**Product**
A self-driving indoor delivery robot with three tray shelves. It carries tubs, parts and dishes along fixed routes, so that staff don't walk them. Dealers sell it from a catalogue to small factories, restaurants and clinics.

**Load and duty**
- 80 kg in all, shared by three trays, loaded from either side
- Must take two tubs of 460 x 380 mm over the rim, 300 mm high, and one basket of 380 x 280 x 120 mm
- 1.2 m/s on the level; 12 hours on a charge; recharged within 6 hours
- Staff choose the destination at the robot, standing

**Where it goes**
- Aisles 600 mm wide; robot at most 550 wide, 650 long, 1,400 high
- Turns round within a 750 mm circle
- Ramps up to 7 degrees, fully loaded; stands there with the power off
- Door sills up to 10 mm
- Dry floors, 5 to 40 °C, wiped with a damp cloth
- At most 75 kg empty

**People around it**
- Senses people and furniture all round, and low objects and stair edges ahead
- Stops from full speed within 1 m
- Emergency stop to ISO 13850, within reach from every side, independent of software
- Survives a 150 N push at its top, from front or rear
- Can be pushed by hand when switched off

**Must fit**
- Our present dock: two sprung contacts on the centreline, 122 and 153 mm above the floor, 29.2 V, 7 A, with an infrared beacon midway between them

**Service**
- Battery and fuses reachable without taking the body off

**Business**
- 1,500 a year
- A mid-priced product: cost counts, but a robot that stalls costs us the dealer
- We have a general metal shop with machining, sheet work, coating and assembly. Outside suppliers cover mouldings, castings, profiles, rubber, springs, electronics and drive components.

---

**What the routes ask of the drive**

1. **Loads.** I allow 65 kg empty, so 145 kg gross. A 7 degree ramp pulls back with 145 x 9.81 x sin 7° = 173 N. On 165 mm tyres that is 173 x 0.0825 / 2 = 7.1 N m a wheel, before rolling drag.

2. **Two drive wheels in the middle, castors at the corners.** Turning about its middle, the robot sweeps a circle of about 640 mm. With the drive wheels at the rear castors' line, the head's corners would sweep nearly 1 m, against the 750 allowed.

3. **Hub motors with brakes.** Each gives 8 N m rated and 20 peak, and 834 degrees/s, which is 1.2 m/s. Drag may take a loaded ramp slightly over the rating for its length; the peak covers that. Gearmotors in line with the wheels lose, because the 144 mm wide battery stands between them and leaves 85 mm to each tyre, of which the rocker takes 32. The spring-applied brakes hold 2 x 12 = 24 N m against the ramp's 14.3, and shut when power fails.

**Keeping the tyres on the floor**

4. **Rockers.** With six wheels on a rigid base, the drive wheels would hang about 11 mm clear at the foot of a 7 degree ramp. Sprung drive wheels would touch, but their grip wouldn't grow with the load: at a friction of 0.5 the full robot needs 346 N on its tyres, over half of the empty robot's 638 N. So each drive wheel shares a milled aluminium rocker with a front castor. The pivot lies 88 mm ahead of the axle and, driving forward, 69 mm behind the castor's contact, so the tyre takes 69 / 157 = 44% of the pivot's load, whatever that is. Travel is 6.5 degrees of droop and 9 of bump, ended by rubber buffers.

5. **Pitch springs.** The body can nod forward about the pivots. The brakes alone can stop the loaded robot at 24 / 0.0825 / 145 = 2.0 m/s². I estimate the body's centre of mass 86 mm behind the pivots and 426 above, so it would nod at 9.81 x 86 / 426 = 2.0 m/s²: no margin. A preloaded spring over each rocker's nose, whose plunger bears 70 mm ahead of the pivot once the body nods, adds 2 x 134 N x 0.070 m = 18.8 N m, which raises the limit to about 2.3. A headed guide holds the preload and leaves 0.5 mm under the plunger, so on a flat floor the springs take nothing off the tyres. At a ramp's foot they do, which is why I don't preload them more.

**Seeing all round under a loaded mast**

6. **A lidar slot between base and deck.** A scanner on the head would miss low furniture; one behind a front window would be blind to the rear. The slot runs from 229 to 252 mm above the floor, crossed only by four 16 mm posts and three harnesses, two of them in the posts' shadows and one at a shadow's edge. A camera in the front pod looks ahead, and a small depth module under it looks down at the floor.

7. **Two columns, front and rear.** Both sides stay open for loading. A single column would carry 80 kg at 233 mm, which is 183 N m at its foot. The columns are one aluminium extrusion, 192 x 40 mm, with screw ports and light grooves in the section. In steel the same section would add about 14 kg and break the mass limit. If the trays share a 150 N push between the columns, each foot sees 75 N x 0.95 m = 71 N m, and two M6 screws at a 29 mm lever take 1.2 kN each, or 61 MPa.

8. **Trays at 307, 488 and 872 mm.** This leaves 178 mm clear over the lowest, for the basket, and 381 over the middle one, for a 300 mm tub. The top is open. Each tray is 2.5 mm S355, folded. With 27 kg spread over it, the flat sheet alone sees 14.0 N m / 495 mm³ = 28 MPa.

9. **Head and stop button.** A 10.1 inch touchscreen leans back 23 degrees, centred 1,151 mm up. The stop button stands on the rear column's cap, outside the load. A sunk button below the cap lifts the brakes for pushing by hand.

**Power and wiring**

10. **Battery.** 25.6 V x 30 Ah = 768 Wh, which at 60 W lasts 12.8 h. The dock's 7 A, less about 1.5 A for computers and lights, refills it in 30 / 5.5 = 5.5 h, if the current holds to the end.

11. **Harnesses.** A trunk under the upper plate joins the two electronics bays. Motor leads have slack for the rockers. Three plug pairs let the mast part from the base.

**Making 1,500 a year**

- Plates, shelves, trays and brackets: laser-cut steel, folded where needed. Drawings change without a tool.
- Rockers and forks: milled 6061-T6, with pivot bores to H7.
- Posts, pillars, spacers and spring guides: turned free-cutting steel. Plungers: turned acetal.
- Base shell, deck cover, head, pod and cap: moulded ABS, with 1 degree of draft on most walls. The volume pays for tools, and bosses and screw wells come free.
- Mat, foam pad, slot liner and slot lid: die-cut.
- Bought: hub motors, castors, battery, servo driver, computers, lidar, cameras, screen, switches, bushes, buffers and fasteners.

**Assembly**

1. Build the bottom plate with rear bridge, forks and lower buffers; drop in the rocker units with motor and castor; fit the pivot screws.
2. Fit shelves, electronics and base harnesses.
3. Press the plungers home against their springs on the upper plate, screw in the guides, and bolt the plate on.
4. Lower the shell and plug its leads through the service opening.
5. Lower the mast, already built on the deck plate, onto the posts.
6. Fit lidar, battery and straps. On a flat floor, set the plungers' 0.5 mm gap through the service opening. Then fit lid, hatch and mat, and after them pod, head and cap.
7. Slide in the trays, drop a 1 mm shim in at each end, and tighten.

For service, the lowest tray, mat, hatch and slot lid come out. Fuses are then open from above, and the battery lifts out once its straps are off.

**Check against the brief**

- Width 500 of 550, length 566 of 650, height 1,240 of 1,400 mm; turning circle about 640 of 750: met. The new footing and the bumper must keep within the limits, too.
- Mass 65 kg of 75: met.
- Tubs and basket, and a screen at standing height: met. 460 x 380 mm fits the trays' 500 x 419, and the 400 or so behind the head; the screen is at 1,151.
- 80 kg payload: to be tested on the whole robot.
- Speed 1.2 m/s: met by the motors' rating, as 250 W at 8 N m is 31 rad/s, or 2.6 m/s.
- 12 h on a charge: 12.8 on paper with a new battery, a thin margin; to be tested. Once over 6% of the capacity is gone it misses, so the average draw must come down from 60 W.
- Recharge within 6 h: not shown. The 5.5 on paper leaves out the falling current near full charge; to be timed on the dock. If it runs over, computers and lights must sleep meanwhile.
- 7 degree ramp: torque (7.1 N m a wheel before drag, of 20 peak) and brakes (14.3 of 24) suffice. Grip is to be tested; I estimate that standing on 8 degrees needs a friction of 0.43, and stopping there 0.52.
- 10 mm sills: missed at low speed. The springs unload the tyres while the front castors climb, so I expect a run-up of 0.8 m/s to be needed. From a crawl, 5 mm is the limit; higher sills need a threshold ramp. The front castors need larger wheels and, by standing further ahead of the pivots, less of the load; both must be worked out, along with the rear castors' climb, and cost room in the shell.
- Stop within 1 m: 1.2² / (2 x 1) = 0.72 m on the level; to be tested. If the servo driver fails to slow it, the brakes shut only after 1.4 s: 1.2 x 1.4 + 1.2² / (2 x 2.0) = 2.0 m, missed. A speed check in hardware must shut them within 0.5 s. Ramps are slow zones of 0.3 m/s.
- Emergency stop: two hardware channels, to be tested to ISO 13850. Reach is missed from the front, where a tall tub hides the button; there only software can stop the robot, from the screen. A second button on the head, wired in series with this one, must close that gap.
- Sensing all round and ahead: to be tested. There is no bumper behind it. A contact bumper round the base, which reaches out past head and trays and leaves the dock's contacts free, must trip both stop channels. From full speed the robot still runs on for 0.72 m after a touch, so its force on a person is to be tested, and sets the speed allowed near people.
- 150 N push: strength is to be tested, but the empty robot misses it, as it tips sooner: at an estimated 75 N sideways at the head, or 115 N rearward with the wheels held, and about 90 after backing up. Forward it tips soonest, at about 65 x 9.81 x 0.12 / 1.24 = 62 N, as the front castors trail inward and the body nods first. That is the price of the narrow base. The wheels must stand further apart: across, as far as 550 mm and the 750 mm turning circle allow; lengthwise, 150 x 1.24 / (65 x 9.81) = 0.29 m from the centre of mass to the tipping line at each end, with the castors turned inward and the body nodded onto its buffers. As that won't fit into 650 mm, ballast, up to 75 kg in all, and a lower head must make up the rest.
- Pushing by hand when switched off: met only while the battery has charge, as the brakes need current to lift. They also need one sprung hand release that lifts both, within reach of the hand that pushes.
- Dock contacts, access to battery and fuses: met, with bars at 122 and 153 mm, the receiver midway, and a 200 x 380 mm opening over the 144 x 204 battery.
- Heat and damp cloth: to be tested.
- Price: not costed; to be worked out for 1,500 a year before release. Grinding the trays' edges is slow handwork.

Two more risks stay open: heavy loads belong low and in the middle, since a tall load set forward can still nod the body onto its buffers in a power-fail stop, and far enough forward can tip the robot over; and tyre wear closes the springs' gap, so it is reset at each service. The new footing has to be worked out for such a forward load, too.

None of these changes is in the model that follows. It can't be released until the new footing, the ballast, the lower head, the new front castors, the front stop button, the speed check, the lower power draw, the bumper and the brakes' hand release are in and tested.

design.py (build123d, millimetres) builds the pieces and their assembly, and ends with product, the parts list, where each made piece names the folder of its shop programs. Its other words: bodies: what moves as one, the first standing still; joins: how the copies of a body hold; joints: a tree, each at 0 in the pose drawn; stops: copies that meet at the end of a range; followers: pushed along until they touch; rolls: how it runs on the floor; springs: their two ends; order: each copy with the way it comes from, and how far; show: about six seconds of the product at work; along: threaded on before the wire is fixed; carries: the load of its use; yearly: how many are made in a year; spec: the ratings, loads, sizes and flows of such a product; drives: what moves each axis; tools: tool points with their payload; harnesses: wires and cables with their ends, holds and runs, cut to length. Part 1 of 3:

FILE: design.py
"""Three-tray delivery robot: a differential drive on sprung, load-sharing rockers, a lidar slot, two lit columns and a touchscreen head. The front is at -y."""

import functools
import math

from build123d import *


CLEAR = {3: 3.4, 4: 4.5, 5: 5.5, 6: 6.6, 10: 10.5}  # clearance holes
SINK = {4: 8.96, 6: 13.44}  # countersinks for ISO 10642 screws
PITCH = {3: 0.5, 4: 0.7, 5: 0.8, 6: 1, 8: 1.25, 10: 1.5}
TAP_DRILL = {3: 2.5, 4: 3.3, 5: 4.2, 6: 5, 8: 6.8}
PILOT = 2.3  # for the 2.9 tapping screws
DRAFT = 1
EDGE_BREAK = 0.3  # on the open edges of trays, deck plate and bottom plate
PLATE_T = 6  # bottom, upper and deck plate
SIDES = (1, -1)  # left, right
ENDS = (-1, 1)  # front, rear

# Base shell
BASE_PLAN = (546, 434, 98, 1500)  # length, width, corner radius, radius of the bowed ends
SHELL_Z0, BAND_Z, SHOULDER_Z, SHELL_Z1 = 55, 97, 201, 229
SHELL_WALL = 3.5
SLOPE_FOOT, SLOPE_TOP = (16, 205), (31, SHELL_Z1)  # the slope above the shoulder: inset, height
SHELL_ROWS = [(0, SHELL_Z0, 0), (0.8, BAND_Z, 4), (5, BAND_Z + 4, 2), (7, SHOULDER_Z, 7), (*SLOPE_FOOT, 4), (*SLOPE_TOP, 6)]  # inset, height, blend
PAD_Y, PAD_L, PAD_HS = 268.2, 68, (10, 16)  # seats of the charging bars, front and rear; the front ones stay blank
BAR_ZS = (153, 122)
BAR_L, BAR_W, BAR_T, BAR_TAB = 62, 13, 0.8, 16
SPADE_W = 6.3  # DIN 46244 tab, 6.3 x 0.8
EYE_Z, EYE_D = sum(BAR_ZS) / 2, 8
SONAR_Z, SONAR_D, SONAR_PITCH = 188, 14, 25
KEY_X, PANEL_D = -96, 12
KEY_FLATS, PANEL_PLAY = 10.6, 0.1  # the key switch's double-D barrel
LINER_T, LINER_INSET, LINER_HOLE = 1, 44, 11
SHELL_GATE = (120, -20)  # the sprue's stub, trimmed to 0.5, stands in a hole of the liner

# Service opening through deck, shell and upper plate, over battery, lidar and both bays
HATCH_X, HATCH_FRONT, HATCH_REAR, DECK_HATCH_REAR, HATCH_R, HATCH_LAP = 100, -190, 224, 190, 10, 4
FRONT_WINDOW, REAR_WINDOW_Y = (-85, 85, -225, -98), 70  # in the upper plate: x from, to, y from, to; where the rear one begins
LID_SCREWS, LID_EAR_D = [(s * 92, y) for y in (-88, 165) for s in SIDES], 12

# Chassis
BOTTOM_Z = SHELL_Z0 + PLATE_T  # top face of the bottom plate
BOTTOM_L, BOTTOM_W = 526, 300
UPPER_Z = 205  # underside of the upper plate
UPPER_TOP = UPPER_Z + PLATE_T
UPPER_L, UPPER_W, UPPER_R = 452, 372, 62
UPPER_ENDS, UPPER_NOSE, UPPER_NOTCH = 236, 14, 28  # width and depths of its nose at the front and its notch at the rear
PILLAR_X, PILLAR_D = 165, 16
POST_X, POST_Y, POST_D = 130, 125, 16
WELL_X, WELL_Y = 160, 80  # the shell's screw wells
RISER_X, RISER_Y, RISER_D, REAR_RISER = 156, -113, 24, (135, 160)
GROMMET_HOLE, GROMMET_WALL, LEAD_HOLE = 26, 2.5, 8
BRIDGE_L, BRIDGE_W, BRIDGE_BOLTS = 354, 96, (96, 68)
SPACER_THREAD = (6, 12)
ANGLE_PITCH, ANGLE_Y = 36, 118
CLIP_X, CLIP_Y, CLIP_D, CLIP_T, CLIP_REACH = 106, 148, 8, 1.2, 12

# Castors
CASTOR_X, CASTOR_Y, FRONT_CASTOR_Y = 133, 185, -181  # the front pair swings inside the shell at full droop
CASTOR_D, CASTOR_W, CASTOR_TREAD, CASTOR_H, CASTOR_TRAIL, CASTOR_SWING = 75, 62, 21.5, 87, 24, 142
CASTOR_AXLE, CASTOR_STEM = CASTOR_D / 2 - CASTOR_H, 25
BRIDGE_Z, SPACER_L = CASTOR_H + PLATE_T, CASTOR_H - BOTTOM_Z

# Drive wheels and suspension
TYRE_D, TYRE_W, TRACK = 165, 45, 360
AXLE_Z = TYRE_D / 2
AXLE_D, AXLE_FLATS, AXLE_L = 17, 14, 98
DRUM_R, DRUM_BORE_R, COVER_BOLT_R = 66, 58, 62
SLOTS, MAGNETS, STACK = 27, 30, 26
BACK_IRON, MAGNET_T, AIR_GAP = 3, 2, 0.5
MAGNET_R = DRUM_BORE_R - BACK_IRON - MAGNET_T
STATOR_R, YOKE_R = MAGNET_R - AIR_GAP, 37
BRAKE_D, BRAKE_DISC_D, BRAKE_HUB, BRAKE_Z, BRAKE_L = 94, 78, 36, -24, 27  # on the motor's inboard side
# On each side a rocker joins the drive wheel and the front castor. The body stands on the two pivots and the rear castors, so the tyres carry 35 to 40% of any load.
PIVOT_Y, PIVOT_Z = -88, 125
DROOP, BUMP = 6.5, 9  # degrees; the foot of an 8 degree ramp takes 5.7 of droop, a 20 mm sill under the tyre all of the bump
PIVOT_D, PIVOT_L, PIVOT_THREAD, PIVOT_HEAD = 12, 50, (10, 16), (18, 8, 6)  # ISO 7379; the thread's size and length; the head's diameter, height and socket
BUSH_D, BUSH_L, BUSH_FLANGE_D, BUSH_FLANGE_T = 14, 12, 20, 1  # ISO 3547
CARRIER_X, CARRIER_W, CARRIER_NOSE, CARRIER_TAIL, CARRIER_TOP = 111, 32, -165, 59, 137
CARRIER_SLOT = (AXLE_D + 0.2, AXLE_FLATS - 0.5)  # the flat stands 0.5 proud, so the clamp squeezes it
CARRIER_Z, TAIL_Z = AXLE_Z + AXLE_FLATS / 2 - CARRIER_SLOT[1], 97  # undersides of the axle's boss and of the tail
STEP_R = 2
CLAMP_BOLTS, CLAMP_L, CLAMP_T, CLAMP_THREAD = (16, 34), 52, 8, 17  # 8 N m on the arm's screws, 4 on the axle clamp's
ARM_Y, ARM_END_R, ARM_Z = -138, 17, CASTOR_H + CLAMP_T
FORK_T, FORK_FLOOR, FORK_R, FORK_TINES, FORK_PLAY = 25, 22, 7, (17, 13), 0.4  # the inner tine holds the thread
FORK_GAP, FORK_H = CARRIER_W + 2 * BUSH_FLANGE_T + FORK_PLAY, UPPER_Z - BOTTOM_Z
FORK_IN, FORK_OUT = -FORK_GAP / 2 - FORK_TINES[0], FORK_GAP / 2 + FORK_TINES[1]
FORK_BOLTS = (FORK_IN + FORK_TINES[0] / 2, FORK_OUT - FORK_TINES[1] / 2)
PIVOT_SEAT = FORK_OUT + 0.3 - PIVOT_L  # the shoulder seats in the inner tine; the head stays clear of the outer
BUFFER_D, BUFFER_H, BUFFER_STUD, BUFFER_Y = 20, 20, 10, 47
END_THREAD = (6, 14)  # size and depth, in pillars, posts and forks
LEAD_IN = 0.5

# Pitch springs
# A preloaded spring over each rocker's nose holds the mast upright in a hard stop. The guide's head takes the preload while the rocker lies level or in bump, so the tyres keep their grip.
SPRING_Y, SPRING_GAP = -150, 0.5  # the gap under the plunger is set on a flat floor, by turning the guide
SPRING_WIRE, SPRING_D, SPRING_COILS, SPRING_FREE = 2.5, 26, 13, 118
PLUNGER_FOOT, PLUNGER_SEAT, PLUNGER_STEM, PLUNGER_L = (16, 2), 6.5, 19, 57  # the foot's diameter and height; the height of the spring's seat
PLUNGER_BORE, PLUNGER_POCKET = 8.2, (12.5, 13)  # the pocket for the guide's head: diameter, depth
PLUNGER_Z, PLUNGER_TRAVEL = CARRIER_TOP + SPRING_GAP, UPPER_Z - CARRIER_TOP - SPRING_GAP - PLUNGER_L
SPRING_Z = PLUNGER_Z + PLUNGER_SEAT
SPRING_L = UPPER_Z - SPRING_Z
GUIDE_D, GUIDE_L, GUIDE_THREAD, GUIDE_HEAD = 8, 74, 15, (12, 3)
GUIDE_TIP, GUIDE_FLATS = (6.5, 4.5), 5  # for an open spanner, through the service opening
GUIDE_Z = PLUNGER_Z + PLUNGER_POCKET[1] - GUIDE_HEAD[1]

# Battery and electronics
BATTERY = (144, 204, 146)
BATTERY_PAD_T, BATTERY_LIFT = 6, UPPER_TOP - BOTTOM_Z - BATTERY[2]  # the straps squeeze the foam by a third
ANGLE_T, ANGLE_H, ANGLE_EAR = 2, 36, 22
STRAP_T, STRAP_W, STRAP_Y, STRAP_BOLT_X = 3, 25, 50, 85
TIE_MOUNT, TIE_MOUNT_H = 19, 4.5
PLATE_TIES = [(-101, -113), (-111, -40), (-142, 106), (-140, -190), (140, -190)]  # under the upper plate: three for the trunk, which passes through the right fork, and one for each front riser
DECK_TIES = [(-135, -190), (135, 205), (135, -180)]
UNIT, UNIT_BOLTS = (116, 70, 30), (130, 50)  # servo driver and navigation computer
BOARD, BOARD_BOLTS, STANDOFF_H = (160, 88, 1.6), (150, 78), 40
BOARD_R = 3
SHELF_T, SHELF_W = 3, 162  # each unit stands on a shelf with its board, and they come out as one
BAY_ZS = (91, BRIDGE_Z + SHELF_T)
SHELF_LEG_W, SHELF_LEG_Y, SHELF_FOOT_Y, SHELF_FOOT_PITCH = 112, -133, -108, 90  # the front shelf stands on one foot
SHELF_EARS, SHELF_EAR_Y, SHELF_EAR_BOLTS = (196, 52), 165, (180, 36)  # the rear shelf lies on the castor bridge
BOARD_APRONS = {"Power board": 24, "Control board": 0}  # more length toward the front
TRUNK_NETS = ["+12V", "+5V", "LIGHT", "CANH", "CANL", "GND", "CHARGE", "ENABLE", "STOP", "DOCK", "PRECHARGE", "LIFT", "DRIVE_SENSE", "BRAKE_SENSE", "STOP2", "ENABLE2"]
SOCKETS = {  # family, x and y of pin 1 on the board, turn, nets from pin 1 on
    "Power board": {
        "J1": ("XT60-M", -58, -30, 0, ["GND", "BAT"]), "J2": ("XT60-F", 60, -27.5, 180, ["GND", "DRIVE"]), "J3": ("VH", -30, 35, 0, ["BARS", "GND"]), "J4": ("VH", -16, 35, 0, ["CABLE", "GND"]),
        "J5": ("XH", -72, -10, 0, ["KEY", "VSW", None]), "J6": ("Micro-Fit", -70, 5, 90, ["+12V_FRONT", *TRUNK_NETS[1:]]), "J7": ("XH", -74.5, -24, 0, ["CANH", "CANL", "GND", "RUN"]),
        "J8": ("XH", 46, -12, 0, ["+12V_REAR", "LIGHT", "+12V_REAR", "LIGHT", "+12V_REAR", "STOP", "+12V_REAR", "STOP2", "PUSH", "BRAKE"]), "J9": ("PH", 2, 37, 0, ["+5V", "GND", "DOCK"]),
        "J10": ("XH", 70, -52, 0, ["BRAKE", "GND"]), "J11": ("XH", -72.5, -52, 0, ["BRAKE", "GND"]), "J12": ("PH", -60, -56, 0, ["CANH", "CANL"])},
    "Control board": {
        "J1": ("Micro-Fit", -72, 18, 0, TRUNK_NETS), "J2": ("XH", -34, 34, 0, ["+12V", "LIGHT", "+12V", "LIGHT", "+12V", "GND"]),
        "J3": ("XH", -74, -10, 0, ["+12V", "GND", "TX", "RX"]), "J4": ("PH", -65, 38, 0, ["+5V", "GND", "SONAR"])},
}
LIDAR_Y, LIDAR_D, LIDAR_H, LIDAR_BOLTS = -185, 70, 39, 60
SLED, SLED_BED, SLED_RAMP = (197, 74, 2), 92, 12  # the lidar's plate
SLED_BOLTS, SLED_BOLT_Y = (184, 24), -168

# Deck
DECK_PLAN = (514, 400, 86, 4000)
DECK_Z0, DECK_Z1, DECK_WALL = 252, 290, 3
DECK_PLATE_Z = DECK_Z1 - PLATE_T
DECK_SCREWS = (212, 480)
DECK_SLOT = 1.5  # travel of each cover screw toward the middle: the moulding's diagonal scatters by 1.1 either way
DECK_EDGE_R = 4
DECK_ROOT_R = DECK_WALL / 2  # inside corners
MAT_T, MAT_INSET = 2, 5

# Trays
TRAY_W, TRAY_L, TRAY_T, TRAY_R = 500, 424, 2.5, 58
TRAY_ZS = (307, 488, 872)
LIP_L, LIP_H, LIP_ANGLE, LIP_R = 290, 10, 45, 6
FLANGE_L, FLANGE_H, FLANGE_END_H = 340, 21, 13
TRAY_SCREW_XS, TRAY_SCREW_Z = (-54, -41, 41, 54), 14
SHIM_T, SHIM_L, SHIM_H = 1, 124, 14  # a tray slides in with this much room at each end, which a shim then fills

# Columns
COLUMN_W, COLUMN_D, COLUMN_R, COLUMN_WALL = 192, 40, 6, 2.8
COLUMN_FACE = TRAY_L / 2 + SHIM_T
COLUMN_Y = COLUMN_FACE + COLUMN_D / 2
FRONT_TOP, REAR_TOP = 1045, 1032
GROOVE_W, GROOVE_DEPTH = 12, 8
PORTS, PORT_THREAD = (132, 18), 18  # screw ports
TRAY_PAD_T = 6  # wall behind the tray screws
TAPE_L, TAPE_Z = 720, DECK_Z1 + 15
CAP_EDGE, CAP_RISE, CAP_WALL = 5, 10, 2.2
PAD_X = sum(TRAY_SCREW_XS[2:]) / 2
CAP_SCREW_DROP, CAP_LUG, CAP_LUG_HOLE = 8, (14, 1.5), 4.2  # two screws in the column's inner face pin the cap's lugs
STOP_BUTTON_D, STOP_BUTTON_FLAT = 16, 7  # on the rear column's cap, outside the load and open from above
STOP_SEAT_D, STOP_SEAT_H, STOP_SEAT_T = 27, 0.3, 3
RELEASE_X, RELEASE_Z, RELEASE_HOLE = 24, 1000, 12.5  # the brake release lies under the fingers of a hand that pushes the rear column

# Head, in its own frame: x across, y up the screen, z out of it
HEAD_W, HEAD_H, HEAD_R, HEAD_DEPTH, HEAD_WALL, HEAD_LEAN = 278, 194, 23, 40, 2.5, 23
HEAD = Location((0, -COLUMN_Y - 22, 1151), (90 - HEAD_LEAN, 0, 0))
HEAD_ROOT_R = 0.8  # inside corner of the bezel; a larger one sinks the rim
GLASS_RIM, GLASS_T = 5, 1.3
PICTURE, LCD = (217, 136), (229, 149, 5.5)
BACK_SCREWS = [(-118, 86), (0, 86), (118, 86), (-118, -86), (118, -86)]
HUMP_TOP, HUMP_W, HUMP_R = 1208, 272, 36  # where the wedge of the back runs out, and the blend of its flanks there
HUMP_FOOT, HUMP_BLEND = FRONT_TOP + 0.8, 8  # the wedge ends just above the column, and blends into the plate
BRACKET_T, BRACKET_DEPTH, BRACKET_BOLTS = 3, 15, (248, 100)
COMPUTER, COMPUTER_BOLTS, COMPUTER_V, SPACER_H = (100, 60, 1.6), (92, 52), -2, 5
SCREEN_SOCKET_V, CABLE_WINDOW = 38, (64, 26)  # the bracket's window, by its width and lower edge, leaves the screen's socket open to two fingers
AERIAL_X, AERIAL_V = 60, 85

# Camera pod, in its own frame: x across, y up, z out of the column
POD_Z = 994
POD = Location((0, -COLUMN_Y - COLUMN_D / 2, POD_Z), (90, 0, 0))
POD_BASE, POD_FACE, POD_LIFT, POD_DEPTH, POD_R, POD_WALL = (126, 96), (100, 60), 12.5, 40, 11, 2.5
POD_LAND = 1.5  # upright rim at the parting line, where the gate lies
WINDOW, WINDOW_T = (90, 47, 6), 1
SLIT, SLIT_V = (66, 4.5), -29
FLOOR_CAMERA, FLOOR_NOSE = (24, 14, 4), (12, 4.2, 2.36)  # its nose stands in the slit, flush outside
POD_BOLTS, POD_CABLE_V, POD_CABLE_D = 74, 14, 22
CAMERA, CAMERA_BOLTS, CAMERA_SEAT = (56, 22, 14), 44, 20.5
MOUNT_T, MOUNT_BOLTS, MOUNT_BOLT_V = 1.5, 36, -34
MOUNT_LINE = [(-40, MOUNT_T / 2), (-22, MOUNT_T / 2), (-7.5, CAMERA_SEAT - MOUNT_T / 2), (28, CAMERA_SEAT - MOUNT_T / 2)]

# Cargo: floor width and length, flare a side, height
BIG_TUB, TUB, BASKET = (372, 290, 26, 296), (380, 300, 16, 256), (300, 200, 24, 118)

ON = (Align.CENTER, Align.CENTER, Align.MIN)
UNDER = (Align.CENTER, Align.CENTER, Align.MAX)


def grid(width, length, x=0, y=0):
    """The four corners of a bolt pattern, the front pair first."""
    return [(x + s * width / 2, y + e * length / 2) for e in ENDS for s in SIDES]


CASTORS = [(s * CASTOR_X, y) for y in (FRONT_CASTOR_Y, CASTOR_Y) for s in SIDES]
PILLARS = [(s * PILLAR_X, CASTOR_Y) for s in SIDES]
POSTS = grid(2 * POST_X, 2 * POST_Y)
WELLS = grid(2 * WELL_X, 2 * WELL_Y)
RISERS = [(-RISER_X, RISER_Y), REAR_RISER, (RISER_X, RISER_Y)]
FORK_HOLES = [(s * (CARRIER_X + x), PIVOT_Y) for s in SIDES for x in FORK_BOLTS]
BUFFERS = [(s * CARRIER_X, BUFFER_Y) for s in SIDES]
SPRINGS = [(s * CARRIER_X, SPRING_Y) for s in SIDES]
BRIDGE_HOLES = grid(*BRIDGE_BOLTS, y=CASTOR_Y)
ANGLE_HOLES = grid(ANGLE_PITCH, 2 * ANGLE_Y)
FOOT_HOLES = [(s * SHELF_FOOT_PITCH / 2, -ANGLE_Y) for s in SIDES]
EAR_HOLES = grid(*SHELF_EAR_BOLTS, y=SHELF_EAR_Y - CASTOR_Y)
SLED_HOLES = grid(*SLED_BOLTS, y=SLED_BOLT_Y)
STRAP_HOLES = grid(2 * STRAP_BOLT_X, 2 * STRAP_Y)
CLIP_HOLES = [(s * (CLIP_X + CLIP_REACH), CLIP_Y - CASTOR_Y) for s in SIDES]
LIDAR_HOLES = grid(LIDAR_BOLTS, LIDAR_BOLTS, y=LIDAR_Y)
COLUMN_HOLES = [p for e in ENDS for p in grid(*PORTS, y=e * COLUMN_Y)]
LIGHT_LEADS = grid(COLUMN_W - 11, 2 * COLUMN_Y)
COMPUTER_HOLES = grid(*COMPUTER_BOLTS, y=COMPUTER_V)
POD_HOLES = [(s * POD_BOLTS / 2, POD_LIFT) for s in SIDES]
MOUNT_HOLES = [(s * MOUNT_BOLTS / 2, MOUNT_BOLT_V) for s in SIDES]
TRAY_HOLES = [(x, z + TRAY_SCREW_Z) for z in TRAY_ZS for x in TRAY_SCREW_XS]
CAP_HOLES = [(s * PAD_X, REAR_TOP - CAP_SCREW_DROP) for s in SIDES]


def at(place, *point):
    """A point of a local frame, in the product's frame."""
    return [round(v, 3) for v in (place * Pos(*point)).position]


def way(place, *direction):
    """A direction of a local frame, in the product's frame."""
    return [round(v, 6) for v in (place * Pos(*direction)).position - place.position]


def on_slope(x):
    """The seat of a panel part in the middle of the shell's rear slope, z pointing out."""
    length, _, _, bow = BASE_PLAN
    (i0, z0), (i1, z1) = SLOPE_FOOT, SLOPE_TOP
    r = bow - (i0 + i1) / 2
    return Pos(0, length / 2 - bow) * Rot(0, 0, -math.degrees(math.asin(x / r))) * Pos(0, r, (z0 + z1) / 2) * Rot(-math.degrees(math.atan2(z1 - z0, i1 - i0)), 0, 0)


def plan(length, width, corner, bow, inset=0):
    """Outline of base and deck: straight sides, round corners, bowed ends."""
    cx = width / 2 - corner
    turn = math.asin(cx / (bow - corner))
    cy, r = length / 2 - bow + (bow - corner) * math.cos(turn), corner - inset
    tx, ty = cx + r * math.sin(turn), cy + r * math.cos(turn)
    with BuildSketch() as outline:
        with BuildLine():
            for k in SIDES:
                Line((k * (cx + r), -k * cy), (k * (cx + r), k * cy))
                RadiusArc((k * (cx + r), k * cy), (k * tx, k * ty), -r)
                ThreePointArc((k * tx, k * ty), (0, k * (length / 2 - inset)), (-k * tx, k * ty))
                RadiusArc((-k * tx, k * ty), (-k * (cx + r), k * cy), -r)
        make_face()
    return outline.sketch


def folded(points, t):
    """Section of a sheet t thick that is folded along this middle line, with an inside radius of t."""
    with BuildSketch() as section:
        with BuildLine():
            FilletPolyline(*points, radius=1.5 * t)
        trace(line_width=t)
    return section.sketch


def holes(points, d):
    """Round holes, as a sketch to cut with."""
    with BuildSketch() as pattern:
        with Locations(*points):
            Circle(d / 2)
    return pattern.sketch


def windows(*spans, grow=0, radius=HATCH_R):
    """One opening with round corners, joined from these (x from, to, y from, to), and so much larger all round."""
    with BuildSketch() as opening:
        for x0, x1, y0, y1 in spans:
            with Locations(((x0 + x1) / 2, (y0 + y1) / 2)):
                Rectangle(x1 - x0 + 2 * grow, y1 - y0 + 2 * grow)
        fillet(opening.vertices(), radius + grow)
    return opening.sketch


def shell_hatch(grow=0):
    return windows((-HATCH_X, HATCH_X, HATCH_FRONT, HATCH_REAR), grow=grow)


def deck_hatch(grow=0):
    return windows((-HATCH_X, HATCH_X, HATCH_FRONT, DECK_HATCH_REAR), grow=grow)


def turned(*points):
    """A solid of revolution about z through these (radius, z)."""
    with BuildPart() as solid:
        with BuildSketch(Plane.XZ):
            Polygon(*points, align=None)
        revolve(axis=Axis.Z)
    return solid.part


def blind_thread(d, depth):
    """A tapped hole down from z = 0, with the drilled run-out and the drill's point under it."""
    r, drilled = TAP_DRILL[d] / 2, depth + 3 * PITCH[d]
    return turned((0, 0), (d / 2, 0), (d / 2, -depth), (r, -depth), (r, -drilled), (0, -drilled - r * math.tan(math.radians(20))))


def drafted(height, angle=DRAFT):
    return height * math.tan(math.radians(angle))


# ---------------------------------------------------------------- chassis


def countersink(d):
    """The hole for an ISO 10642 screw in a plate that lies under z = 0."""
    r, head = CLEAR[d] / 2, SINK[d] / 2
    return turned((0, 0), (head, 0), (r, r - head), (r, -PLATE_T), (0, -PLATE_T))


def make_bottom_plate():
    with BuildPart() as plate:
        with BuildSketch() as blank:
            RectangleRounded(2 * CASTOR_X - CASTOR_SWING - 4, BOTTOM_L, 6)
            Rectangle(BOTTOM_W, 2 * CASTOR_Y - 40)
            add(holes(CASTORS[2:], CASTOR_SWING), mode=Mode.SUBTRACT)
            with Locations(*CASTORS[:2]):  # the front castors move with the rockers
                SlotCenterToCenter(16, CASTOR_SWING, rotation=90, mode=Mode.SUBTRACT)
            with Locations(*[(s * BOTTOM_W / 2, -4) for s in SIDES]):  # the axle clamps and the brakes dip through here
                RectangleRounded(BOTTOM_W - 2 * CARRIER_X + CARRIER_W + 6, CLAMP_L + 12, 6, mode=Mode.SUBTRACT)
                RectangleRounded(BOTTOM_W - 2 * CARRIER_X - CARRIER_W + 2, BRAKE_D + 10, 6, mode=Mode.SUBTRACT)
            fillet([v for v in blank.vertices() if abs(v.X) > BOTTOM_W / 2 - 1], 4)
            for points, d in ((ANGLE_HOLES + FOOT_HOLES, 4), (BUFFERS, 6)):
                add(holes(points, d), mode=Mode.SUBTRACT)
        extrude(amount=PLATE_T)
        with Locations(*[Location((x, y, 0), (180, 0, 0)) for x, y in FORK_HOLES + BRIDGE_HOLES]):  # the cones centre forks and spacers
            add(countersink(6), mode=Mode.SUBTRACT)
    return plate.part


def make_castor_bridge():
    """Stands on four spacers, and carries the rear castors, the pillars and the rear bay."""
    with BuildPart() as bridge:
        with BuildSketch():
            RectangleRounded(BRIDGE_L, BRIDGE_W, 24)
            add(holes([(s * CASTOR_X, 0) for s in SIDES], CLEAR[10]), mode=Mode.SUBTRACT)
            add(holes([(s * PILLAR_X, 0) for s in SIDES] + grid(*UNIT_BOLTS) + grid(*BOARD_BOLTS), CLEAR[6]), mode=Mode.SUBTRACT)  # with room for the tips under the shelf
            add(holes(CLIP_HOLES + EAR_HOLES, 4), mode=Mode.SUBTRACT)
        extrude(amount=PLATE_T)
        with Locations(*[(x, y, PLATE_T) for x, y in grid(*BRIDGE_BOLTS)]):
            add(countersink(6), mode=Mode.SUBTRACT)
    return bridge.part


def bay_holes():
    return holes(grid(*UNIT_BOLTS), 4) + holes(grid(*BOARD_BOLTS), 3)


def make_driver_shelf():
    with BuildPart() as shelf:
        with BuildSketch():
            RectangleRounded(SHELF_W, BOARD[1], BOARD_R)
            with Locations((0, SHELF_EAR_Y - CASTOR_Y)):
                RectangleRounded(*SHELF_EARS, 5)
            add(bay_holes() + holes(EAR_HOLES, CLEAR[4]), mode=Mode.SUBTRACT)
        extrude(amount=SHELF_T)
    return shelf.part


def make_computer_shelf():
    t, top = SHELF_T, BAY_ZS[0] - BOTTOM_Z
    with BuildPart() as shelf:
        extrude(Plane.YZ * folded([(SHELF_FOOT_Y, t / 2), (SHELF_LEG_Y, t / 2), (SHELF_LEG_Y, top - t / 2), (-CASTOR_Y, top - t / 2)], t), SHELF_LEG_W / 2, both=True)
        with BuildSketch(Plane(origin=(0, -CASTOR_Y, top))):
            RectangleRounded(SHELF_W, BOARD[1], BOARD_R)
            add(bay_holes(), mode=Mode.SUBTRACT)
        extrude(amount=-t)
        extrude(holes(FOOT_HOLES + ANGLE_HOLES[:2], CLEAR[4]), t, mode=Mode.SUBTRACT)
    return shelf.part


def make_lidar_plate():
    """Lies across the upper plate's front window, with its bed set down by one thickness."""
    width, length, t = SLED
    half = [(SLED_BED / 2, -t / 2), (SLED_BED / 2 + SLED_RAMP, t / 2), (width / 2, t / 2)]
    with BuildPart() as plate:
        extrude(Plane.XZ.offset(-LIDAR_Y) * folded([(-x, z) for x, z in half[::-1]] + half, t), length / 2, both=True)
        fillet([e for e in plate.edges().filter_by(Axis.Z) if abs(e.center().X) > width / 2 - 1], 5)
        extrude(holes(SLED_HOLES, CLEAR[4]) + holes(LIDAR_HOLES, CLEAR[3]) + holes([(0, LIDAR_Y)], GROMMET_HOLE), t, both=True, mode=Mode.SUBTRACT)
    return plate.part


def tapped_bar(d, length, end_thread=END_THREAD):
    with BuildPart() as bar:
        Cylinder(d / 2, length, align=ON)
        chamfer(bar.edges().filter_by(GeomType.CIRCLE), LEAD_IN)
        with Locations(Pos(0, 0, length), Rot(180, 0, 0)):
            add(blind_thread(*end_thread), mode=Mode.SUBTRACT)
    return bar.part


def make_pillar():
    return tapped_bar(PILLAR_D, UPPER_Z - BRIDGE_Z)


def make_spacer():
    return tapped_bar(PILLAR_D, SPACER_L, SPACER_THREAD)


def make_slot_post():
    return tapped_bar(POST_D, DECK_PLATE_Z - UPPER_TOP)


def make_wheel_carrier():
    """The rocker: the castor arm lies under its nose, the motor's axle in its boss, and its tail between two buffers."""
    r, half, boss = BUSH_D / 2, CARRIER_W / 2, CLAMP_L / 2
    seat = turned((0, -half), (r + LEAD_IN, -half), (r, LEAD_IN - half), (r, half - LEAD_IN), (r + LEAD_IN, half), (0, half))  # H7, for the bushes
    with BuildPart() as carrier:
        with BuildSketch(Plane.YZ) as side:
            Polygon((CARRIER_NOSE, ARM_Z), (-boss, ARM_Z), (-boss, CARRIER_Z), (boss, CARRIER_Z), (boss, TAIL_Z), (CARRIER_TAIL, TAIL_Z), (CARRIER_TAIL, CARRIER_TOP), (CARRIER_NOSE, CARRIER_TOP), align=None)
            fillet([v for v in side.vertices() if abs(v.X) < boss + 1 and v.Y > AXLE_Z], STEP_R)
            with Locations((0, CARRIER_Z)):
                Rectangle(*CARRIER_SLOT, align=(Align.CENTER, Align.MIN), mode=Mode.SUBTRACT)
            chamfer(side.vertices().group_by(Axis.Y)[0].sort_by(Axis.X)[1:3], LEAD_IN)
        extrude(amount=half, both=True)
        with Locations(Location((0, PIVOT_Y, PIVOT_Z), (0, 90, 0))):
            add(seat, mode=Mode.SUBTRACT)
        with Locations(*[Location((*p, z), (180, 0, 0)) for y, z in ((0, CARRIER_Z), (ARM_Y, ARM_Z)) for p in grid(*CLAMP_BOLTS, y=y)]):
            add(blind_thread(6, CLAMP_THREAD), mode=Mode.SUBTRACT)
    return carrier.part


def make_castor_arm():
    """Reaches out from the rocker to the front castor; the right one is the same piece turned over."""
    stem = (CASTOR_X - CARRIER_X, FRONT_CASTOR_Y)
    with BuildPart() as arm:
        with BuildSketch():
            with Locations((0, ARM_Y)):
                RectangleRounded(CARRIER_W + 4, CLAMP_L + 4, 4)
            SlotCenterPoint((stem[0] * 0.6, stem[1] + 22), stem, 2 * ARM_END_R)
            add(holes(grid(*CLAMP_BOLTS, y=ARM_Y), CLEAR[6]) + holes([stem], CLEAR[10]), mode=Mode.SUBTRACT)
        extrude(amount=CLAMP_T)
    return arm.part


def make_pivot_fork():
    """Stands between bottom and upper plate, and holds the rocker's pivot screw at both ends; x points outboard."""
    r, screw, gap = PIVOT_D / 2, PIVOT_THREAD[0] / 2, FORK_GAP / 2
    bore = turned((0, FORK_IN), (screw, FORK_IN), (screw, PIVOT_SEAT), (r, PIVOT_SEAT), (r, FORK_OUT - LEAD_IN), (r + LEAD_IN, FORK_OUT), (0, FORK_OUT))  # H7, bored in line
    with BuildPart() as fork:
        with BuildSketch(Plane.XZ) as front:
            Polygon((FORK_IN, 0), (FORK_OUT, 0), (FORK_OUT, FORK_H), (gap, FORK_H), (gap, FORK_FLOOR), (-gap, FORK_FLOOR), (-gap, FORK_H), (FORK_IN, FORK_H), align=None)
            fillet(front.vertices().group_by(Axis.Y)[1], FORK_R)
            chamfer(front.vertices().group_by(Axis.Y)[-1].sort_by(Axis.X)[1:3], 2 * LEAD_IN)
        extrude(amount=FORK_T / 2, both=True)
        with Locations(Location((0, 0, PIVOT_Z - BOTTOM_Z), (0, 90, 0))):
            add(bore, mode=Mode.SUBTRACT)
        with Locations(*[end for x in FORK_BOLTS for end in (Pos(x, 0, FORK_H), Location((x, 0, 0), (180, 0, 0)))]):
            add(blind_thread(*END_THREAD), mode=Mode.SUBTRACT)
    return fork.part


def make_axle_clamp():
    with BuildPart() as clamp:
        with BuildSketch():
            RectangleRounded(CARRIER_W, CLAMP_L, 4)
            add(holes(grid(*CLAMP_BOLTS), CLEAR[6]), mode=Mode.SUBTRACT)
        extrude(amount=CLAMP_T)
    return clamp.part


def ring(outer, bore, z0, z1):
    return turned((bore / 2, z0), (outer / 2, z0), (outer / 2, z1), (bore / 2, z1))


def make_pitch_spring():
    return ring(SPRING_D, SPRING_D - 2 * SPRING_WIRE, 0, SPRING_L)


def make_spring_plunger():
    """Slides on the greased guide: the rocker's nose lifts its foot, and its stem keeps the spring straight."""
    (foot, rise), (pocket, depth), stem, bore = PLUNGER_FOOT, PLUNGER_POCKET, PLUNGER_STEM / 2, PLUNGER_BORE / 2
    with BuildPart() as plunger:
        add(turned((pocket / 2, 0), (foot / 2, 0), (SPRING_D / 2, rise), (SPRING_D / 2, PLUNGER_SEAT), (stem, PLUNGER_SEAT), (stem, PLUNGER_L),
                   (bore, PLUNGER_L), (bore, depth + LEAD_IN), (bore + LEAD_IN, depth), (pocket / 2, depth)))
        chamfer(plunger.faces().sort_by(Axis.Z)[-1].outer_wire().edges(), 2 * LEAD_IN)
    return plunger.part


def make_spring_guide():
    """Hangs head down in the upper plate's thread, locked by a nut."""
    (head, high), (tip, length), r = GUIDE_HEAD, GUIDE_TIP, GUIDE_D / 2
    neck = GUIDE_L - length
    with BuildPart() as guide:
        add(turned((0, 0), (head / 2, 0), (head / 2, high), (r, high), (r, neck - r + tip / 2), (tip / 2, neck), (tip / 2, GUIDE_L), (0, GUIDE_L)))
        chamfer(guide.faces().sort_by(Axis.Z)[-1].edges(), LEAD_IN)
        with Locations(*[(0, s * (GUIDE_FLATS + tip) / 2, GUIDE_L) for s in SIDES]):
            Box(tip, tip, length, align=UNDER, mode=Mode.SUBTRACT)
    return guide.part


def make_battery_pad():
    with BuildPart() as pad:
        with BuildSketch():
            RectangleRounded(BATTERY[0] - 4, BATTERY[1] - 4, 6)
            RectangleRounded(BATTERY[0] - 44, BATTERY[1] - 44, 6, mode=Mode.SUBTRACT)
        extrude(amount=BATTERY_PAD_T)
    return pad.part


def make_battery_strap():
    """Lies across the upper plate's opening and holds the battery down on its pad."""
    with BuildPart() as strap:
        with BuildSketch():
            RectangleRounded(2 * STRAP_BOLT_X + 18, STRAP_W, 5)
            add(holes([(s * STRAP_BOLT_X, 0) for s in SIDES], CLEAR[5]), mode=Mode.SUBTRACT)
        extrude(amount=STRAP_T)
    return strap.part


def make_battery_stop():
    """An angle with two ears: it takes one end of the battery, which lifts out upward."""
    t = ANGLE_T
    ear, upright = BATTERY[0] / 2 + 1 + t / 2, BATTERY[1] / 2 + 1 + t / 2
    with BuildPart() as stop:
        extrude(Plane.YZ * folded([(upright, ANGLE_H), (upright, t / 2), (ANGLE_Y + 7.5, t / 2)], t), ANGLE_PITCH / 2 + 14, both=True)
        extrude(Pos(0, 0, ANGLE_H) * folded([(-ear, upright - ANGLE_EAR), (-ear, upright), (ear, upright), (ear, upright - ANGLE_EAR)], t), ANGLE_H - 5 * t, dir=(0, 0, -1))
        extrude(holes(ANGLE_HOLES[2:], CLEAR[4]), t, mode=Mode.SUBTRACT)
    return stop.part


def make_upper_plate():
    x, y = BATTERY[0] / 2 + 2, BATTERY[1] / 2
    with BuildPart() as plate:
        with BuildSketch():
            RectangleRounded(UPPER_W, UPPER_L, UPPER_R)
            with Locations((0, -UPPER_L / 2)):
                RectangleRounded(UPPER_ENDS, 2 * UPPER_NOSE, 10)
            with Locations((0, UPPER_L / 2)):  # room for the key switch and the charge socket
                RectangleRounded(UPPER_ENDS, 2 * UPPER_NOTCH, 10, mode=Mode.SUBTRACT)
            add(windows(FRONT_WINDOW, (-x, x, -y, y), (-HATCH_X, HATCH_X, REAR_WINDOW_Y, UPPER_L / 2), radius=5), mode=Mode.SUBTRACT)
            for points, d in ((PILLARS + POSTS + FORK_HOLES + BUFFERS, CLEAR[6]), (SPRINGS, GUIDE_D), (STRAP_HOLES, 5), (WELLS + SLED_HOLES, 4), (RISERS, GROMMET_HOLE)):
                add(holes(points, d), mode=Mode.SUBTRACT)
        extrude(amount=PLATE_T)
    return plate.part


def circuit_board(apron):
    with BuildPart() as board:
        with BuildSketch():
            with Locations((0, -apron / 2)):
                RectangleRounded(BOARD[0], BOARD[1] + apron, BOARD_R)
            add(holes(grid(*BOARD_BOLTS), 3.2), mode=Mode.SUBTRACT)
        extrude(amount=BOARD[2])
    return board.part


def make_power_board():
    return circuit_board(BOARD_APRONS["Power board"])


def make_control_board():
    return circuit_board(BOARD_APRONS["Control board"])


# ---------------------------------------------------------------- base shell and deck


@functools.cache
def shell_body(wall=0):
    """The base as a solid, or with wall the room inside it."""
    half, middle = BASE_PLAN[1] / 2, 60
    with BuildLine(mode=Mode.PRIVATE) as flank:
        Polyline(*[(half - inset, z) for inset, z, _ in SHELL_ROWS], (half - middle, SHELL_Z1))
        for inset, z, blend in SHELL_ROWS[1:]:
            fillet(flank.vertices().sort_by_distance((half - inset, z))[0], blend)
    line = flank.wire()
    if wall:
        line = min((line.offset_2d(wall, side=side, closed=False) for side in (Side.LEFT, Side.RIGHT)), key=lambda w: w.length)
    foot, top = sorted((line @ 0, line @ 1), key=lambda p: p.Y)
    with BuildPart() as body:
        with BuildSketch(Plane.XZ):
            with BuildLine():
                add(line)
                Polyline(top, (top.X, SHELL_Z0), (foot.X, foot.Y))
            make_face()
        sweep(path=plan(*BASE_PLAN).wire())
        extrude(Pos(0, 0, SHELL_Z0) * plan(*BASE_PLAN, middle), top.Y - SHELL_Z0)
    return body.part


def shell_wells():
    """The four screw wells and the bosses of the slot lid, solid."""
    with BuildPart() as wells:
        extrude(Pos(0, 0, UPPER_TOP) * holes(WELLS, 15), SHELL_Z1 - UPPER_TOP - 1, taper=-DRAFT)
        extrude(Pos(0, 0, SHELL_Z1 - 8) * holes(LID_SCREWS, 6.6), 7, taper=-DRAFT)
    return wells.part


def shell_moulding():
    with BuildPart() as shell:
        add(shell_body())
        for end, high in zip((Plane.XZ, Plane.XZ.rotated((0, 0, 180))), PAD_HS):
            with BuildSketch(end.offset(PAD_Y)):
                with Locations(*[(0, z) for z in BAR_ZS]):
                    SlotOverall(PAD_L, high)
                with Locations((0, EYE_Z)):
                    Circle(EYE_D)
            extrude(amount=-2.5)
        add(shell_body(SHELL_WALL), mode=Mode.SUBTRACT)
        with BuildSketch(Plane.XY.offset(SHELL_Z1)):
            add(shell_hatch())
            with Locations(*[(math.copysign(HATCH_X, x), y) for x, y in LID_SCREWS]):  # ears for the lid's screws
                SlotCenterToCenter(2 * (HATCH_X - LID_SCREWS[0][0]), LID_EAR_D, mode=Mode.SUBTRACT)
        extrude(amount=-SHELL_WALL - 1, mode=Mode.SUBTRACT)
        add(shell_wells())
        extrude(Pos(0, 0, SHELL_Z1) * holes(LID_SCREWS, PILOT), -8, mode=Mode.SUBTRACT)
        extrude(Pos(0, 0, UPPER_TOP + SHELL_WALL) * holes(WELLS, 10), 20, taper=-DRAFT, mode=Mode.SUBTRACT)
        extrude(Pos(0, 0, UPPER_TOP) * (slot_openings() + holes(WELLS, CLEAR[4])), 20, mode=Mode.SUBTRACT)
        with BuildSketch(Plane.XZ.offset(PAD_Y)):
            add(holes([(s * SONAR_PITCH / 2, SONAR_Z) for s in SIDES], SONAR_D + 0.2))
        extrude(amount=-10, mode=Mode.SUBTRACT)
        with BuildSketch(Plane.XZ.offset(-PAD_Y)):
            add(holes([(0, EYE_Z)], EYE_D + 0.2))
            with Locations(*[(s * (BAR_L / 2 - 0.9), z) for s in SIDES for z in BAR_ZS]):
                Rectangle(2.2, SPADE_W + 0.5)
        extrude(amount=10, mode=Mode.SUBTRACT)
    return shell.part


def key_section(play=0):
    """The key switch's barrel, whose two flats take the key's torque."""
    with BuildSketch() as barrel:
        Circle(PANEL_D / 2 + play)
        Rectangle(KEY_FLATS + 2 * play, 2 * PANEL_D, mode=Mode.INTERSECT)
    return barrel.sketch


def make_base_shell():
    with BuildPart() as shell:
        add(shell_moulding())
        with Locations(on_slope(0)):
            Cylinder(PANEL_D / 2 + PANEL_PLAY, 10, mode=Mode.SUBTRACT)
        extrude(on_slope(KEY_X) * key_section(PANEL_PLAY), 5, both=True, mode=Mode.SUBTRACT)
    return shell.part


def slot_openings(lidar=True):
    """What crosses the lidar slot."""
    with BuildSketch() as openings:
        add(holes(POSTS, POST_D + 2))
        add(holes(RISERS, RISER_D))
        if lidar:
            add(holes([(0, LIDAR_Y)], LIDAR_D + 4))
    return openings.sketch


def make_slot_liner():
    """Matt floor of the slot: it keeps the gloss shell from mirroring the lidar's beam."""
    with BuildPart() as liner:
        with BuildSketch():
            add(plan(*BASE_PLAN, LINER_INSET))
            add(slot_openings() + holes([*WELLS, SHELL_GATE], LINER_HOLE), mode=Mode.SUBTRACT)
            add(lid_outline(HATCH_LAP + 0.4), mode=Mode.SUBTRACT)
        extrude(amount=LINER_T)
    return liner.part


def lid_outline(lap):
    return windows((-HATCH_X, HATCH_X, HATCH_FRONT, BASE_PLAN[0] / 2), grow=lap)


def make_slot_lid():
    """The part of the slot's floor that covers the service opening; it slides out to the rear."""
    with BuildPart() as lid:
        with BuildSketch():
            add(plan(*BASE_PLAN, LINER_INSET))
            add(lid_outline(HATCH_LAP), mode=Mode.INTERSECT)
            add(holes(LID_SCREWS, CLEAR[3]), mode=Mode.SUBTRACT)
            SlotCenterPoint((0, LIDAR_Y - LIDAR_D), (0, LIDAR_Y), LIDAR_D + 4, mode=Mode.SUBTRACT)
        extrude(amount=LINER_T)
    return lid.part


def make_charging_bar():
    x = (BAR_L - BAR_T) / 2
    with BuildPart() as bar:
        extrude(Plane.XZ * folded([(-x, -BAR_TAB), (-x, BAR_T / 2), (x, BAR_T / 2), (x, -BAR_TAB)], BAR_T), SPADE_W / 2, both=True)
        with BuildSketch():
            RectangleRounded(BAR_L - 5, BAR_W, 3)
        extrude(amount=BAR_T)
    return bar.part


@functools.cache
def deck_body(wall=0):
    height = DECK_Z1 - DECK_Z0
    with BuildPart() as body:
        extrude(Plane(origin=(0, 0, height), x_dir=(1, 0, 0), z_dir=(0, 0, -1)) * plan(*DECK_PLAN, wall), height - wall, taper=DRAFT)
        fillet(body.edges().group_by(Axis.Z)[0], DECK_ROOT_R if wall else DECK_EDGE_R)
    return body.part


def deck_ribs():
    """Floor ribs and the four insert bosses."""
    with BuildPart() as ribs:
        with BuildSketch(Plane.XY.offset(1)):
            with GridLocations(0, 85, 1, 3):
                Rectangle(360, 1.6)
        extrude(amount=8, taper=DRAFT)
        extrude(Pos(0, 0, 1) * holes(grid(*DECK_SCREWS), 11.5), DECK_PLATE_Z - DECK_Z0 - 1, taper=DRAFT)
    return ribs.part

def make_deck_cover():
    boss = DECK_PLATE_Z - DECK_Z0
    with BuildPart() as cover:
        add(deck_body())
        add(deck_body(DECK_WALL), mode=Mode.SUBTRACT)
        extrude(Pos(0, 0, 1) * deck_hatch(DECK_WALL), boss - 1, taper=DRAFT)  # the collar of the hatch
        floor = cover.faces().filter_by(Plane.XY).sort_by(Axis.Z)[1]
        fillet(floor.inner_wires()[0].edges(), DECK_ROOT_R)
        add(deck_ribs())
        extrude(deck_hatch(), boss, taper=DRAFT, mode=Mode.SUBTRACT)
        underside = cover.faces().sort_by(Axis.Z)[0]
        fillet(underside.inner_wires()[0].edges(), DECK_ROOT_R + DECK_WALL)
        extrude(slot_openings(lidar=False), DECK_WALL, mode=Mode.SUBTRACT)
        with Locations(*grid(*DECK_SCREWS)):  # cored from below; the top takes an M4 insert
            add(turned((0, 0), (3.5, 0), (3, boss - 7), (2.5, boss - 6.5), (2.5, boss), (0, boss)), mode=Mode.SUBTRACT)
    return cover.part


def deck_blank():
    with BuildPart() as blank:
        with BuildSketch():
            add(plan(*DECK_PLAN, DECK_WALL + 0.5))
            add(holes(COLUMN_HOLES + POSTS, CLEAR[6]), mode=Mode.SUBTRACT)
            add(deck_hatch(HATCH_LAP), mode=Mode.SUBTRACT)
            add(holes([(0, e * COLUMN_Y) for e in ENDS], GROMMET_HOLE), mode=Mode.SUBTRACT)
            add(holes(LIGHT_LEADS, LEAD_HOLE), mode=Mode.SUBTRACT)
        extrude(amount=PLATE_T)
    return blank.part


def cover_slots(width):
    """The slots of the cover's screws point at the middle, so the cover stays centred however much it has shrunk."""
    with BuildSketch() as slots:
        for x, y in grid(*DECK_SCREWS):
            with Locations((x, y)):
                SlotCenterToCenter(DECK_SLOT, width, rotation=math.degrees(math.atan2(y, x)))
    return slots.sketch


def make_deck_plate():
    with BuildPart() as plate:
        add(deck_blank())
        with Locations(*[(x, y, PLATE_T) for x, y in POSTS]):
            CounterSinkHole(CLEAR[6] / 2, SINK[6] / 2, counter_sink_angle=90)
        extrude(cover_slots(CLEAR[4]), PLATE_T, mode=Mode.SUBTRACT)
        extrude(Pos(0, 0, PLATE_T) * cover_slots(SINK[4]), (CLEAR[4] - SINK[4]) / 2, taper=45, mode=Mode.SUBTRACT)
    return plate.part


def make_deck_hatch():
    """Lies flush in the deck plate, on the cover's collar and under the mat."""
    with BuildPart() as hatch:
        with BuildSketch():
            add(deck_hatch(HATCH_LAP - 0.5))
            Circle(10, mode=Mode.SUBTRACT)  # finger hole
        extrude(amount=PLATE_T)
    return hatch.part


def make_deck_mat():
    with BuildPart() as mat:
        with BuildSketch():
            add(plan(*DECK_PLAN, MAT_INSET))
            Rectangle(TRAY_W, TRAY_L - 2, mode=Mode.INTERSECT)
        extrude(amount=MAT_T)
    return mat.part


# ---------------------------------------------------------------- columns and trays


@functools.cache
def column_section():
    """The extrusion: three voids, two light grooves, four screw ports, and two pads on the tray side (+y)."""
    wall = COLUMN_WALL
    with BuildSketch() as voids:
        RectangleRounded(COLUMN_W - 2 * wall, COLUMN_D - 2 * wall, COLUMN_R - wall)
        with GridLocations(COLUMN_W, 0, 2, 1):
            RectangleRounded(2 * (GROOVE_DEPTH + wall), GROOVE_W + 2 * wall, 2, mode=Mode.SUBTRACT)
        with GridLocations(PORTS[0] + 8, 0, 2, 1):
            Rectangle(wall, COLUMN_D, mode=Mode.SUBTRACT)
        add(holes(grid(*PORTS), 10.6), mode=Mode.SUBTRACT)
        with Locations(*[(s * PAD_X, COLUMN_D / 2) for s in SIDES]):
            RectangleRounded(22, 2 * TRAY_PAD_T, 1.5, mode=Mode.SUBTRACT)
        add(holes(grid(*PORTS), TAP_DRILL[6]))
        with Locations(*grid(PORTS[0] - 7, PORTS[1])):
            Rectangle(7, 2.5)
    with BuildSketch() as section:
        RectangleRounded(COLUMN_W, COLUMN_D, COLUMN_R)
        with GridLocations(COLUMN_W, 0, 2, 1):
            Rectangle(2 * GROOVE_DEPTH, GROOVE_W, mode=Mode.SUBTRACT)
        add(voids.sketch, mode=Mode.SUBTRACT)
    return section.sketch


def column(top, screws):
    with BuildPart() as bar:
        extrude(column_section(), top - DECK_Z1)
        extrude(holes(grid(*PORTS), 6), PORT_THREAD, mode=Mode.SUBTRACT)
        with BuildSketch(Plane.XZ.offset(-COLUMN_D / 2)):
            add(holes([(x, z - DECK_Z1) for x, z in screws], 4))
        extrude(amount=TRAY_PAD_T, mode=Mode.SUBTRACT)
    return bar.part


def make_front_column():
    with BuildPart() as front:
        add(column(FRONT_TOP, TRAY_HOLES))
        extrude(Pos(0, 0, FRONT_TOP - DECK_Z1) * holes(grid(*PORTS), 6), -PORT_THREAD, mode=Mode.SUBTRACT)
        with BuildSketch(Plane(Pos(0, COLUMN_Y, -DECK_Z1) * POD)):
            add(holes(POD_HOLES + MOUNT_HOLES, PILOT))
            add(holes([(0, POD_CABLE_V)], POD_CABLE_D))
        extrude(amount=-COLUMN_WALL, mode=Mode.SUBTRACT)
    return front.part


def make_rear_column():
    with BuildPart() as rear:
        add(column(REAR_TOP, TRAY_HOLES + CAP_HOLES))
        extrude(Plane.XZ.offset(-COLUMN_D / 2) * holes([(-RELEASE_X, RELEASE_Z - DECK_Z1)], RELEASE_HOLE), COLUMN_WALL, mode=Mode.SUBTRACT)  # with room for the coat
    return rear.part


def diffuser_section():
    """A channel that stands in the groove over the LED tape; x = 0 is the groove's floor."""
    with BuildSketch() as section:
        Rectangle(GROOVE_DEPTH, GROOVE_W - 0.6, align=(Align.MIN, Align.CENTER))
        fillet(section.vertices().group_by(Axis.X)[-1], 1)
        Rectangle(2 * (GROOVE_DEPTH - 1.4), GROOVE_W - 3.4, mode=Mode.SUBTRACT)
    return section.sketch


def diffuser(top):
    with BuildPart() as strip:
        extrude(diffuser_section(), top - DECK_Z1 - 0.5)
    return strip.part


def make_front_diffuser():
    return diffuser(FRONT_TOP)


def make_rear_diffuser():
    return diffuser(REAR_TOP)


def cap_body(wall=0):
    arch = (COLUMN_W**2 / 4 + CAP_RISE**2) / (2 * CAP_RISE)
    with BuildPart() as body:
        with BuildSketch():
            RectangleRounded(COLUMN_W - 2 * wall, COLUMN_D - 2 * wall, COLUMN_R - wall)
        extrude(amount=CAP_EDGE + CAP_RISE + 1, taper=DRAFT)
        with Locations((0, 0, CAP_EDGE + CAP_RISE - arch)):
            Cylinder(arch - wall, 2 * COLUMN_D, rotation=(90, 0, 0), mode=Mode.INTERSECT)
        fillet(body.faces().sort_by(Axis.Z)[-1].edges(), 3 - wall)
    return body.part


def cap_pins():
    """Four pins that locate it in the screw ports."""
    with BuildPart() as pins:
        with Locations(*grid(*PORTS)):
            add(turned((0, CAP_EDGE + 2.8), (0.9, CAP_EDGE + 2.8), (1.15, -6), (1.9, -6), (2.25, -5), (2.35, 0), (2.5, CAP_EDGE + 4), (0, CAP_EDGE + 4)))
    return pins.part


def button_section(play=0):
    """The stop button's threaded neck, with the flat that keeps it from turning."""
    with BuildSketch() as neck:
        Circle(STOP_BUTTON_D / 2 + play)
        with Locations((STOP_BUTTON_FLAT + play, 0)):
            Rectangle(STOP_BUTTON_D, STOP_BUTTON_D, align=(Align.MIN, Align.CENTER), mode=Mode.SUBTRACT)
    return neck.sketch


def cap_moulding():
    crown, tip = CAP_EDGE + CAP_RISE, -CAP_SCREW_DROP - 6
    with BuildPart() as cap:
        add(cap_body())
        add(cap_body(CAP_WALL), mode=Mode.SUBTRACT)
        add(cap_pins())
        with BuildSketch(Plane.XY.offset(tip)):  # lugs
            with Locations(*[(s * PAD_X, TRAY_PAD_T - COLUMN_D / 2 + 0.5 + CAP_LUG[1] / 2) for s in SIDES]):
                Rectangle(*CAP_LUG)
        extrude(amount=crown - 3.8 - tip, taper=-0.6)
        with BuildSketch(Plane.XY.offset(1)):  # ribs beside the button
            with GridLocations(STOP_SEAT_D + 8, 0, 2, 1):
                Rectangle(1.2, COLUMN_D - 2 * CAP_WALL)
        extrude(amount=crown - 3, taper=-0.6)
        with Locations((0, 0, crown + STOP_SEAT_H)):  # flat seat for button and nut
            Cylinder(STOP_SEAT_D / 2, STOP_SEAT_T, align=UNDER)
        extrude(button_section(0.15), crown + STOP_SEAT_H, mode=Mode.SUBTRACT)
    return cap.part


def make_column_cap():
    with BuildPart() as cap:
        add(cap_moulding())
        extrude(Plane.XZ * holes([(x, z - REAR_TOP) for x, z in CAP_HOLES], CAP_LUG_HOLE), COLUMN_D, mode=Mode.SUBTRACT)
    return cap.part


def make_tray():
    t, slant = TRAY_T, math.radians(LIP_ANGLE)
    tip = TRAY_W / 2 - t / 2 * math.sin(slant)
    knee, end = tip - LIP_H / math.tan(slant), (TRAY_L - t) / 2
    lips = folded([(-tip, t / 2 + LIP_H), (-knee, t / 2), (knee, t / 2), (tip, t / 2 + LIP_H)], t)
    flanges = folded([(-end, FLANGE_H), (-end, t / 2), (end, t / 2), (end, FLANGE_H)], t)
    with BuildPart() as tray:
        extrude(Plane.YZ * flanges, FLANGE_L / 2, both=True)
        with BuildSketch(Plane.XZ):  # the flanges fall away beside the columns
            Polygon((COLUMN_W / 2, FLANGE_H), (FLANGE_L / 2, FLANGE_END_H), (FLANGE_L / 2, FLANGE_H), align=None)
            mirror(about=Plane.YZ)
        extrude(amount=TRAY_L, both=True, mode=Mode.SUBTRACT)
        fillet([e for e in tray.edges().filter_by(Axis.Y) if abs(e.center().Z - FLANGE_END_H) < 0.01], LIP_R)
        extrude(Plane.XZ * lips, LIP_L / 2, both=True)
        fillet([e for e in tray.edges() if abs(abs(e.center().X) - tip) < 0.01], LIP_R)
        with BuildSketch():
            RectangleRounded(2 * (knee - t), TRAY_L - 5 * t, TRAY_R)
        extrude(amount=t)
        extrude(Plane.XZ * holes([(x, TRAY_SCREW_Z) for x in TRAY_SCREW_XS], CLEAR[4]), TRAY_L, both=True, mode=Mode.SUBTRACT)
    return tray.part


def make_tray_shim():
    """Goes in from above between flange and column, before the screws are tightened."""
    with BuildPart() as shim:
        with BuildSketch():
            RectangleRounded(SHIM_L, SHIM_H, 2)
            with Locations(*[(x, -SHIM_H / 2) for x in TRAY_SCREW_XS]):
                SlotCenterToCenter(SHIM_H, CLEAR[4], rotation=90, mode=Mode.SUBTRACT)
        extrude(amount=SHIM_T)
    return shim.part


# ---------------------------------------------------------------- head and pod


def head_outline(inset):
    with BuildSketch() as outline:
        RectangleRounded(HEAD_W - 2 * inset, HEAD_H - 2 * inset, HEAD_R - inset)
    return outline.sketch


def behind(depth):
    """A plane this far behind the screen's face, looking backward."""
    return Plane(origin=(0, 0, -depth), x_dir=(-1, 0, 0), z_dir=(0, 0, -1))


@functools.cache
def bezel_room():
    """The inside of the bezel, round its screw bosses."""
    floor = GLASS_T + HEAD_WALL
    with BuildPart() as room:
        extrude(behind(floor) * head_outline(HEAD_WALL), HEAD_DEPTH - floor, taper=-DRAFT)
        fillet(room.edges().group_by(Axis.Z)[-1], HEAD_ROOT_R)
        extrude(behind(floor) * holes(BACK_SCREWS, 9), HEAD_DEPTH - floor, taper=DRAFT, mode=Mode.SUBTRACT)
        extrude(behind(floor) * holes(grid(*BRACKET_BOLTS), 7), BRACKET_DEPTH - floor, taper=DRAFT, mode=Mode.SUBTRACT)
    return room.part


def make_head_bezel():
    with BuildPart() as bezel:
        extrude(Pos(0, 0, -HEAD_DEPTH) * head_outline(-drafted(HEAD_DEPTH)), HEAD_DEPTH, taper=DRAFT)
        fillet(bezel.edges().group_by(Axis.Z)[-1], 3)
        add(bezel_room(), mode=Mode.SUBTRACT)
        extrude(head_outline(GLASS_RIM - 0.5), -GLASS_T, mode=Mode.SUBTRACT)
        Box(LCD[0] + 2, LCD[1] + 2, 10, mode=Mode.SUBTRACT)
        extrude(behind(0) * holes(BACK_SCREWS, 5.4), HEAD_DEPTH - 8, taper=DRAFT, mode=Mode.SUBTRACT)  # cored from under the glass
        extrude(holes(BACK_SCREWS, PILOT), -HEAD_DEPTH, mode=Mode.SUBTRACT)
        extrude(Pos(0, 0, -BRACKET_DEPTH) * holes(grid(*BRACKET_BOLTS), PILOT), 11, taper=0.6, mode=Mode.SUBTRACT)
    return bezel.part


@functools.cache
def hump(wall=0, past=0):
    """The wedge that leads the head's back into the column, or with wall the room inside it."""
    lean = math.radians(HEAD_LEAN)
    run_out = HEAD.position.Y + (HUMP_TOP - HEAD.position.Z) * math.tan(lean) + (HEAD_DEPTH + HEAD_WALL) / math.cos(lean)
    with BuildPart() as wedge:
        for z in (HUMP_FOOT - past, HUMP_TOP + 6):
            f = (z - FRONT_TOP) / (HUMP_TOP - FRONT_TOP)
            back = -COLUMN_FACE + f * (run_out + COLUMN_FACE) - wall
            with BuildSketch(Plane(HEAD.inverse() * Pos(0, back, z))):
                RectangleRounded(COLUMN_W + f * (HUMP_W - COLUMN_W) - 2 * wall, 3 * COLUMN_D, COLUMN_R + f * (HUMP_R - COLUMN_R) - wall, align=(Align.CENTER, Align.MAX))
        loft(ruled=True)
        split(bisect_by=behind(HEAD_DEPTH + (-1 if wall else 1)))
    return wedge.part


def hump_blend(wall=0):
    """The fillet round the wedge's root, or with wall the room inside it; it ends inside the plate's rim."""
    root = wall - HEAD_DEPTH - HEAD_WALL
    with BuildPart() as blend:
        extrude(behind(HEAD_DEPTH - wall) * head_outline(-COLUMN_D), HEAD_WALL)
        add(hump(wall, past=10))
        seam = blend.faces().filter_by(Plane.XY).filter_by_position(Axis.Z, root - 0.1, root + 0.1)[0].inner_wires()[0]
        fillet(seam.edges().sort_by(Axis.Y)[1:], HUMP_BLEND + wall)
        extrude(behind(HEAD_DEPTH - wall) * head_outline(1 + wall), COLUMN_D, taper=DRAFT, mode=Mode.INTERSECT)
        split(bisect_by=Plane(HEAD.inverse() * Pos(0, 0, HUMP_FOOT)))
    return blend.part
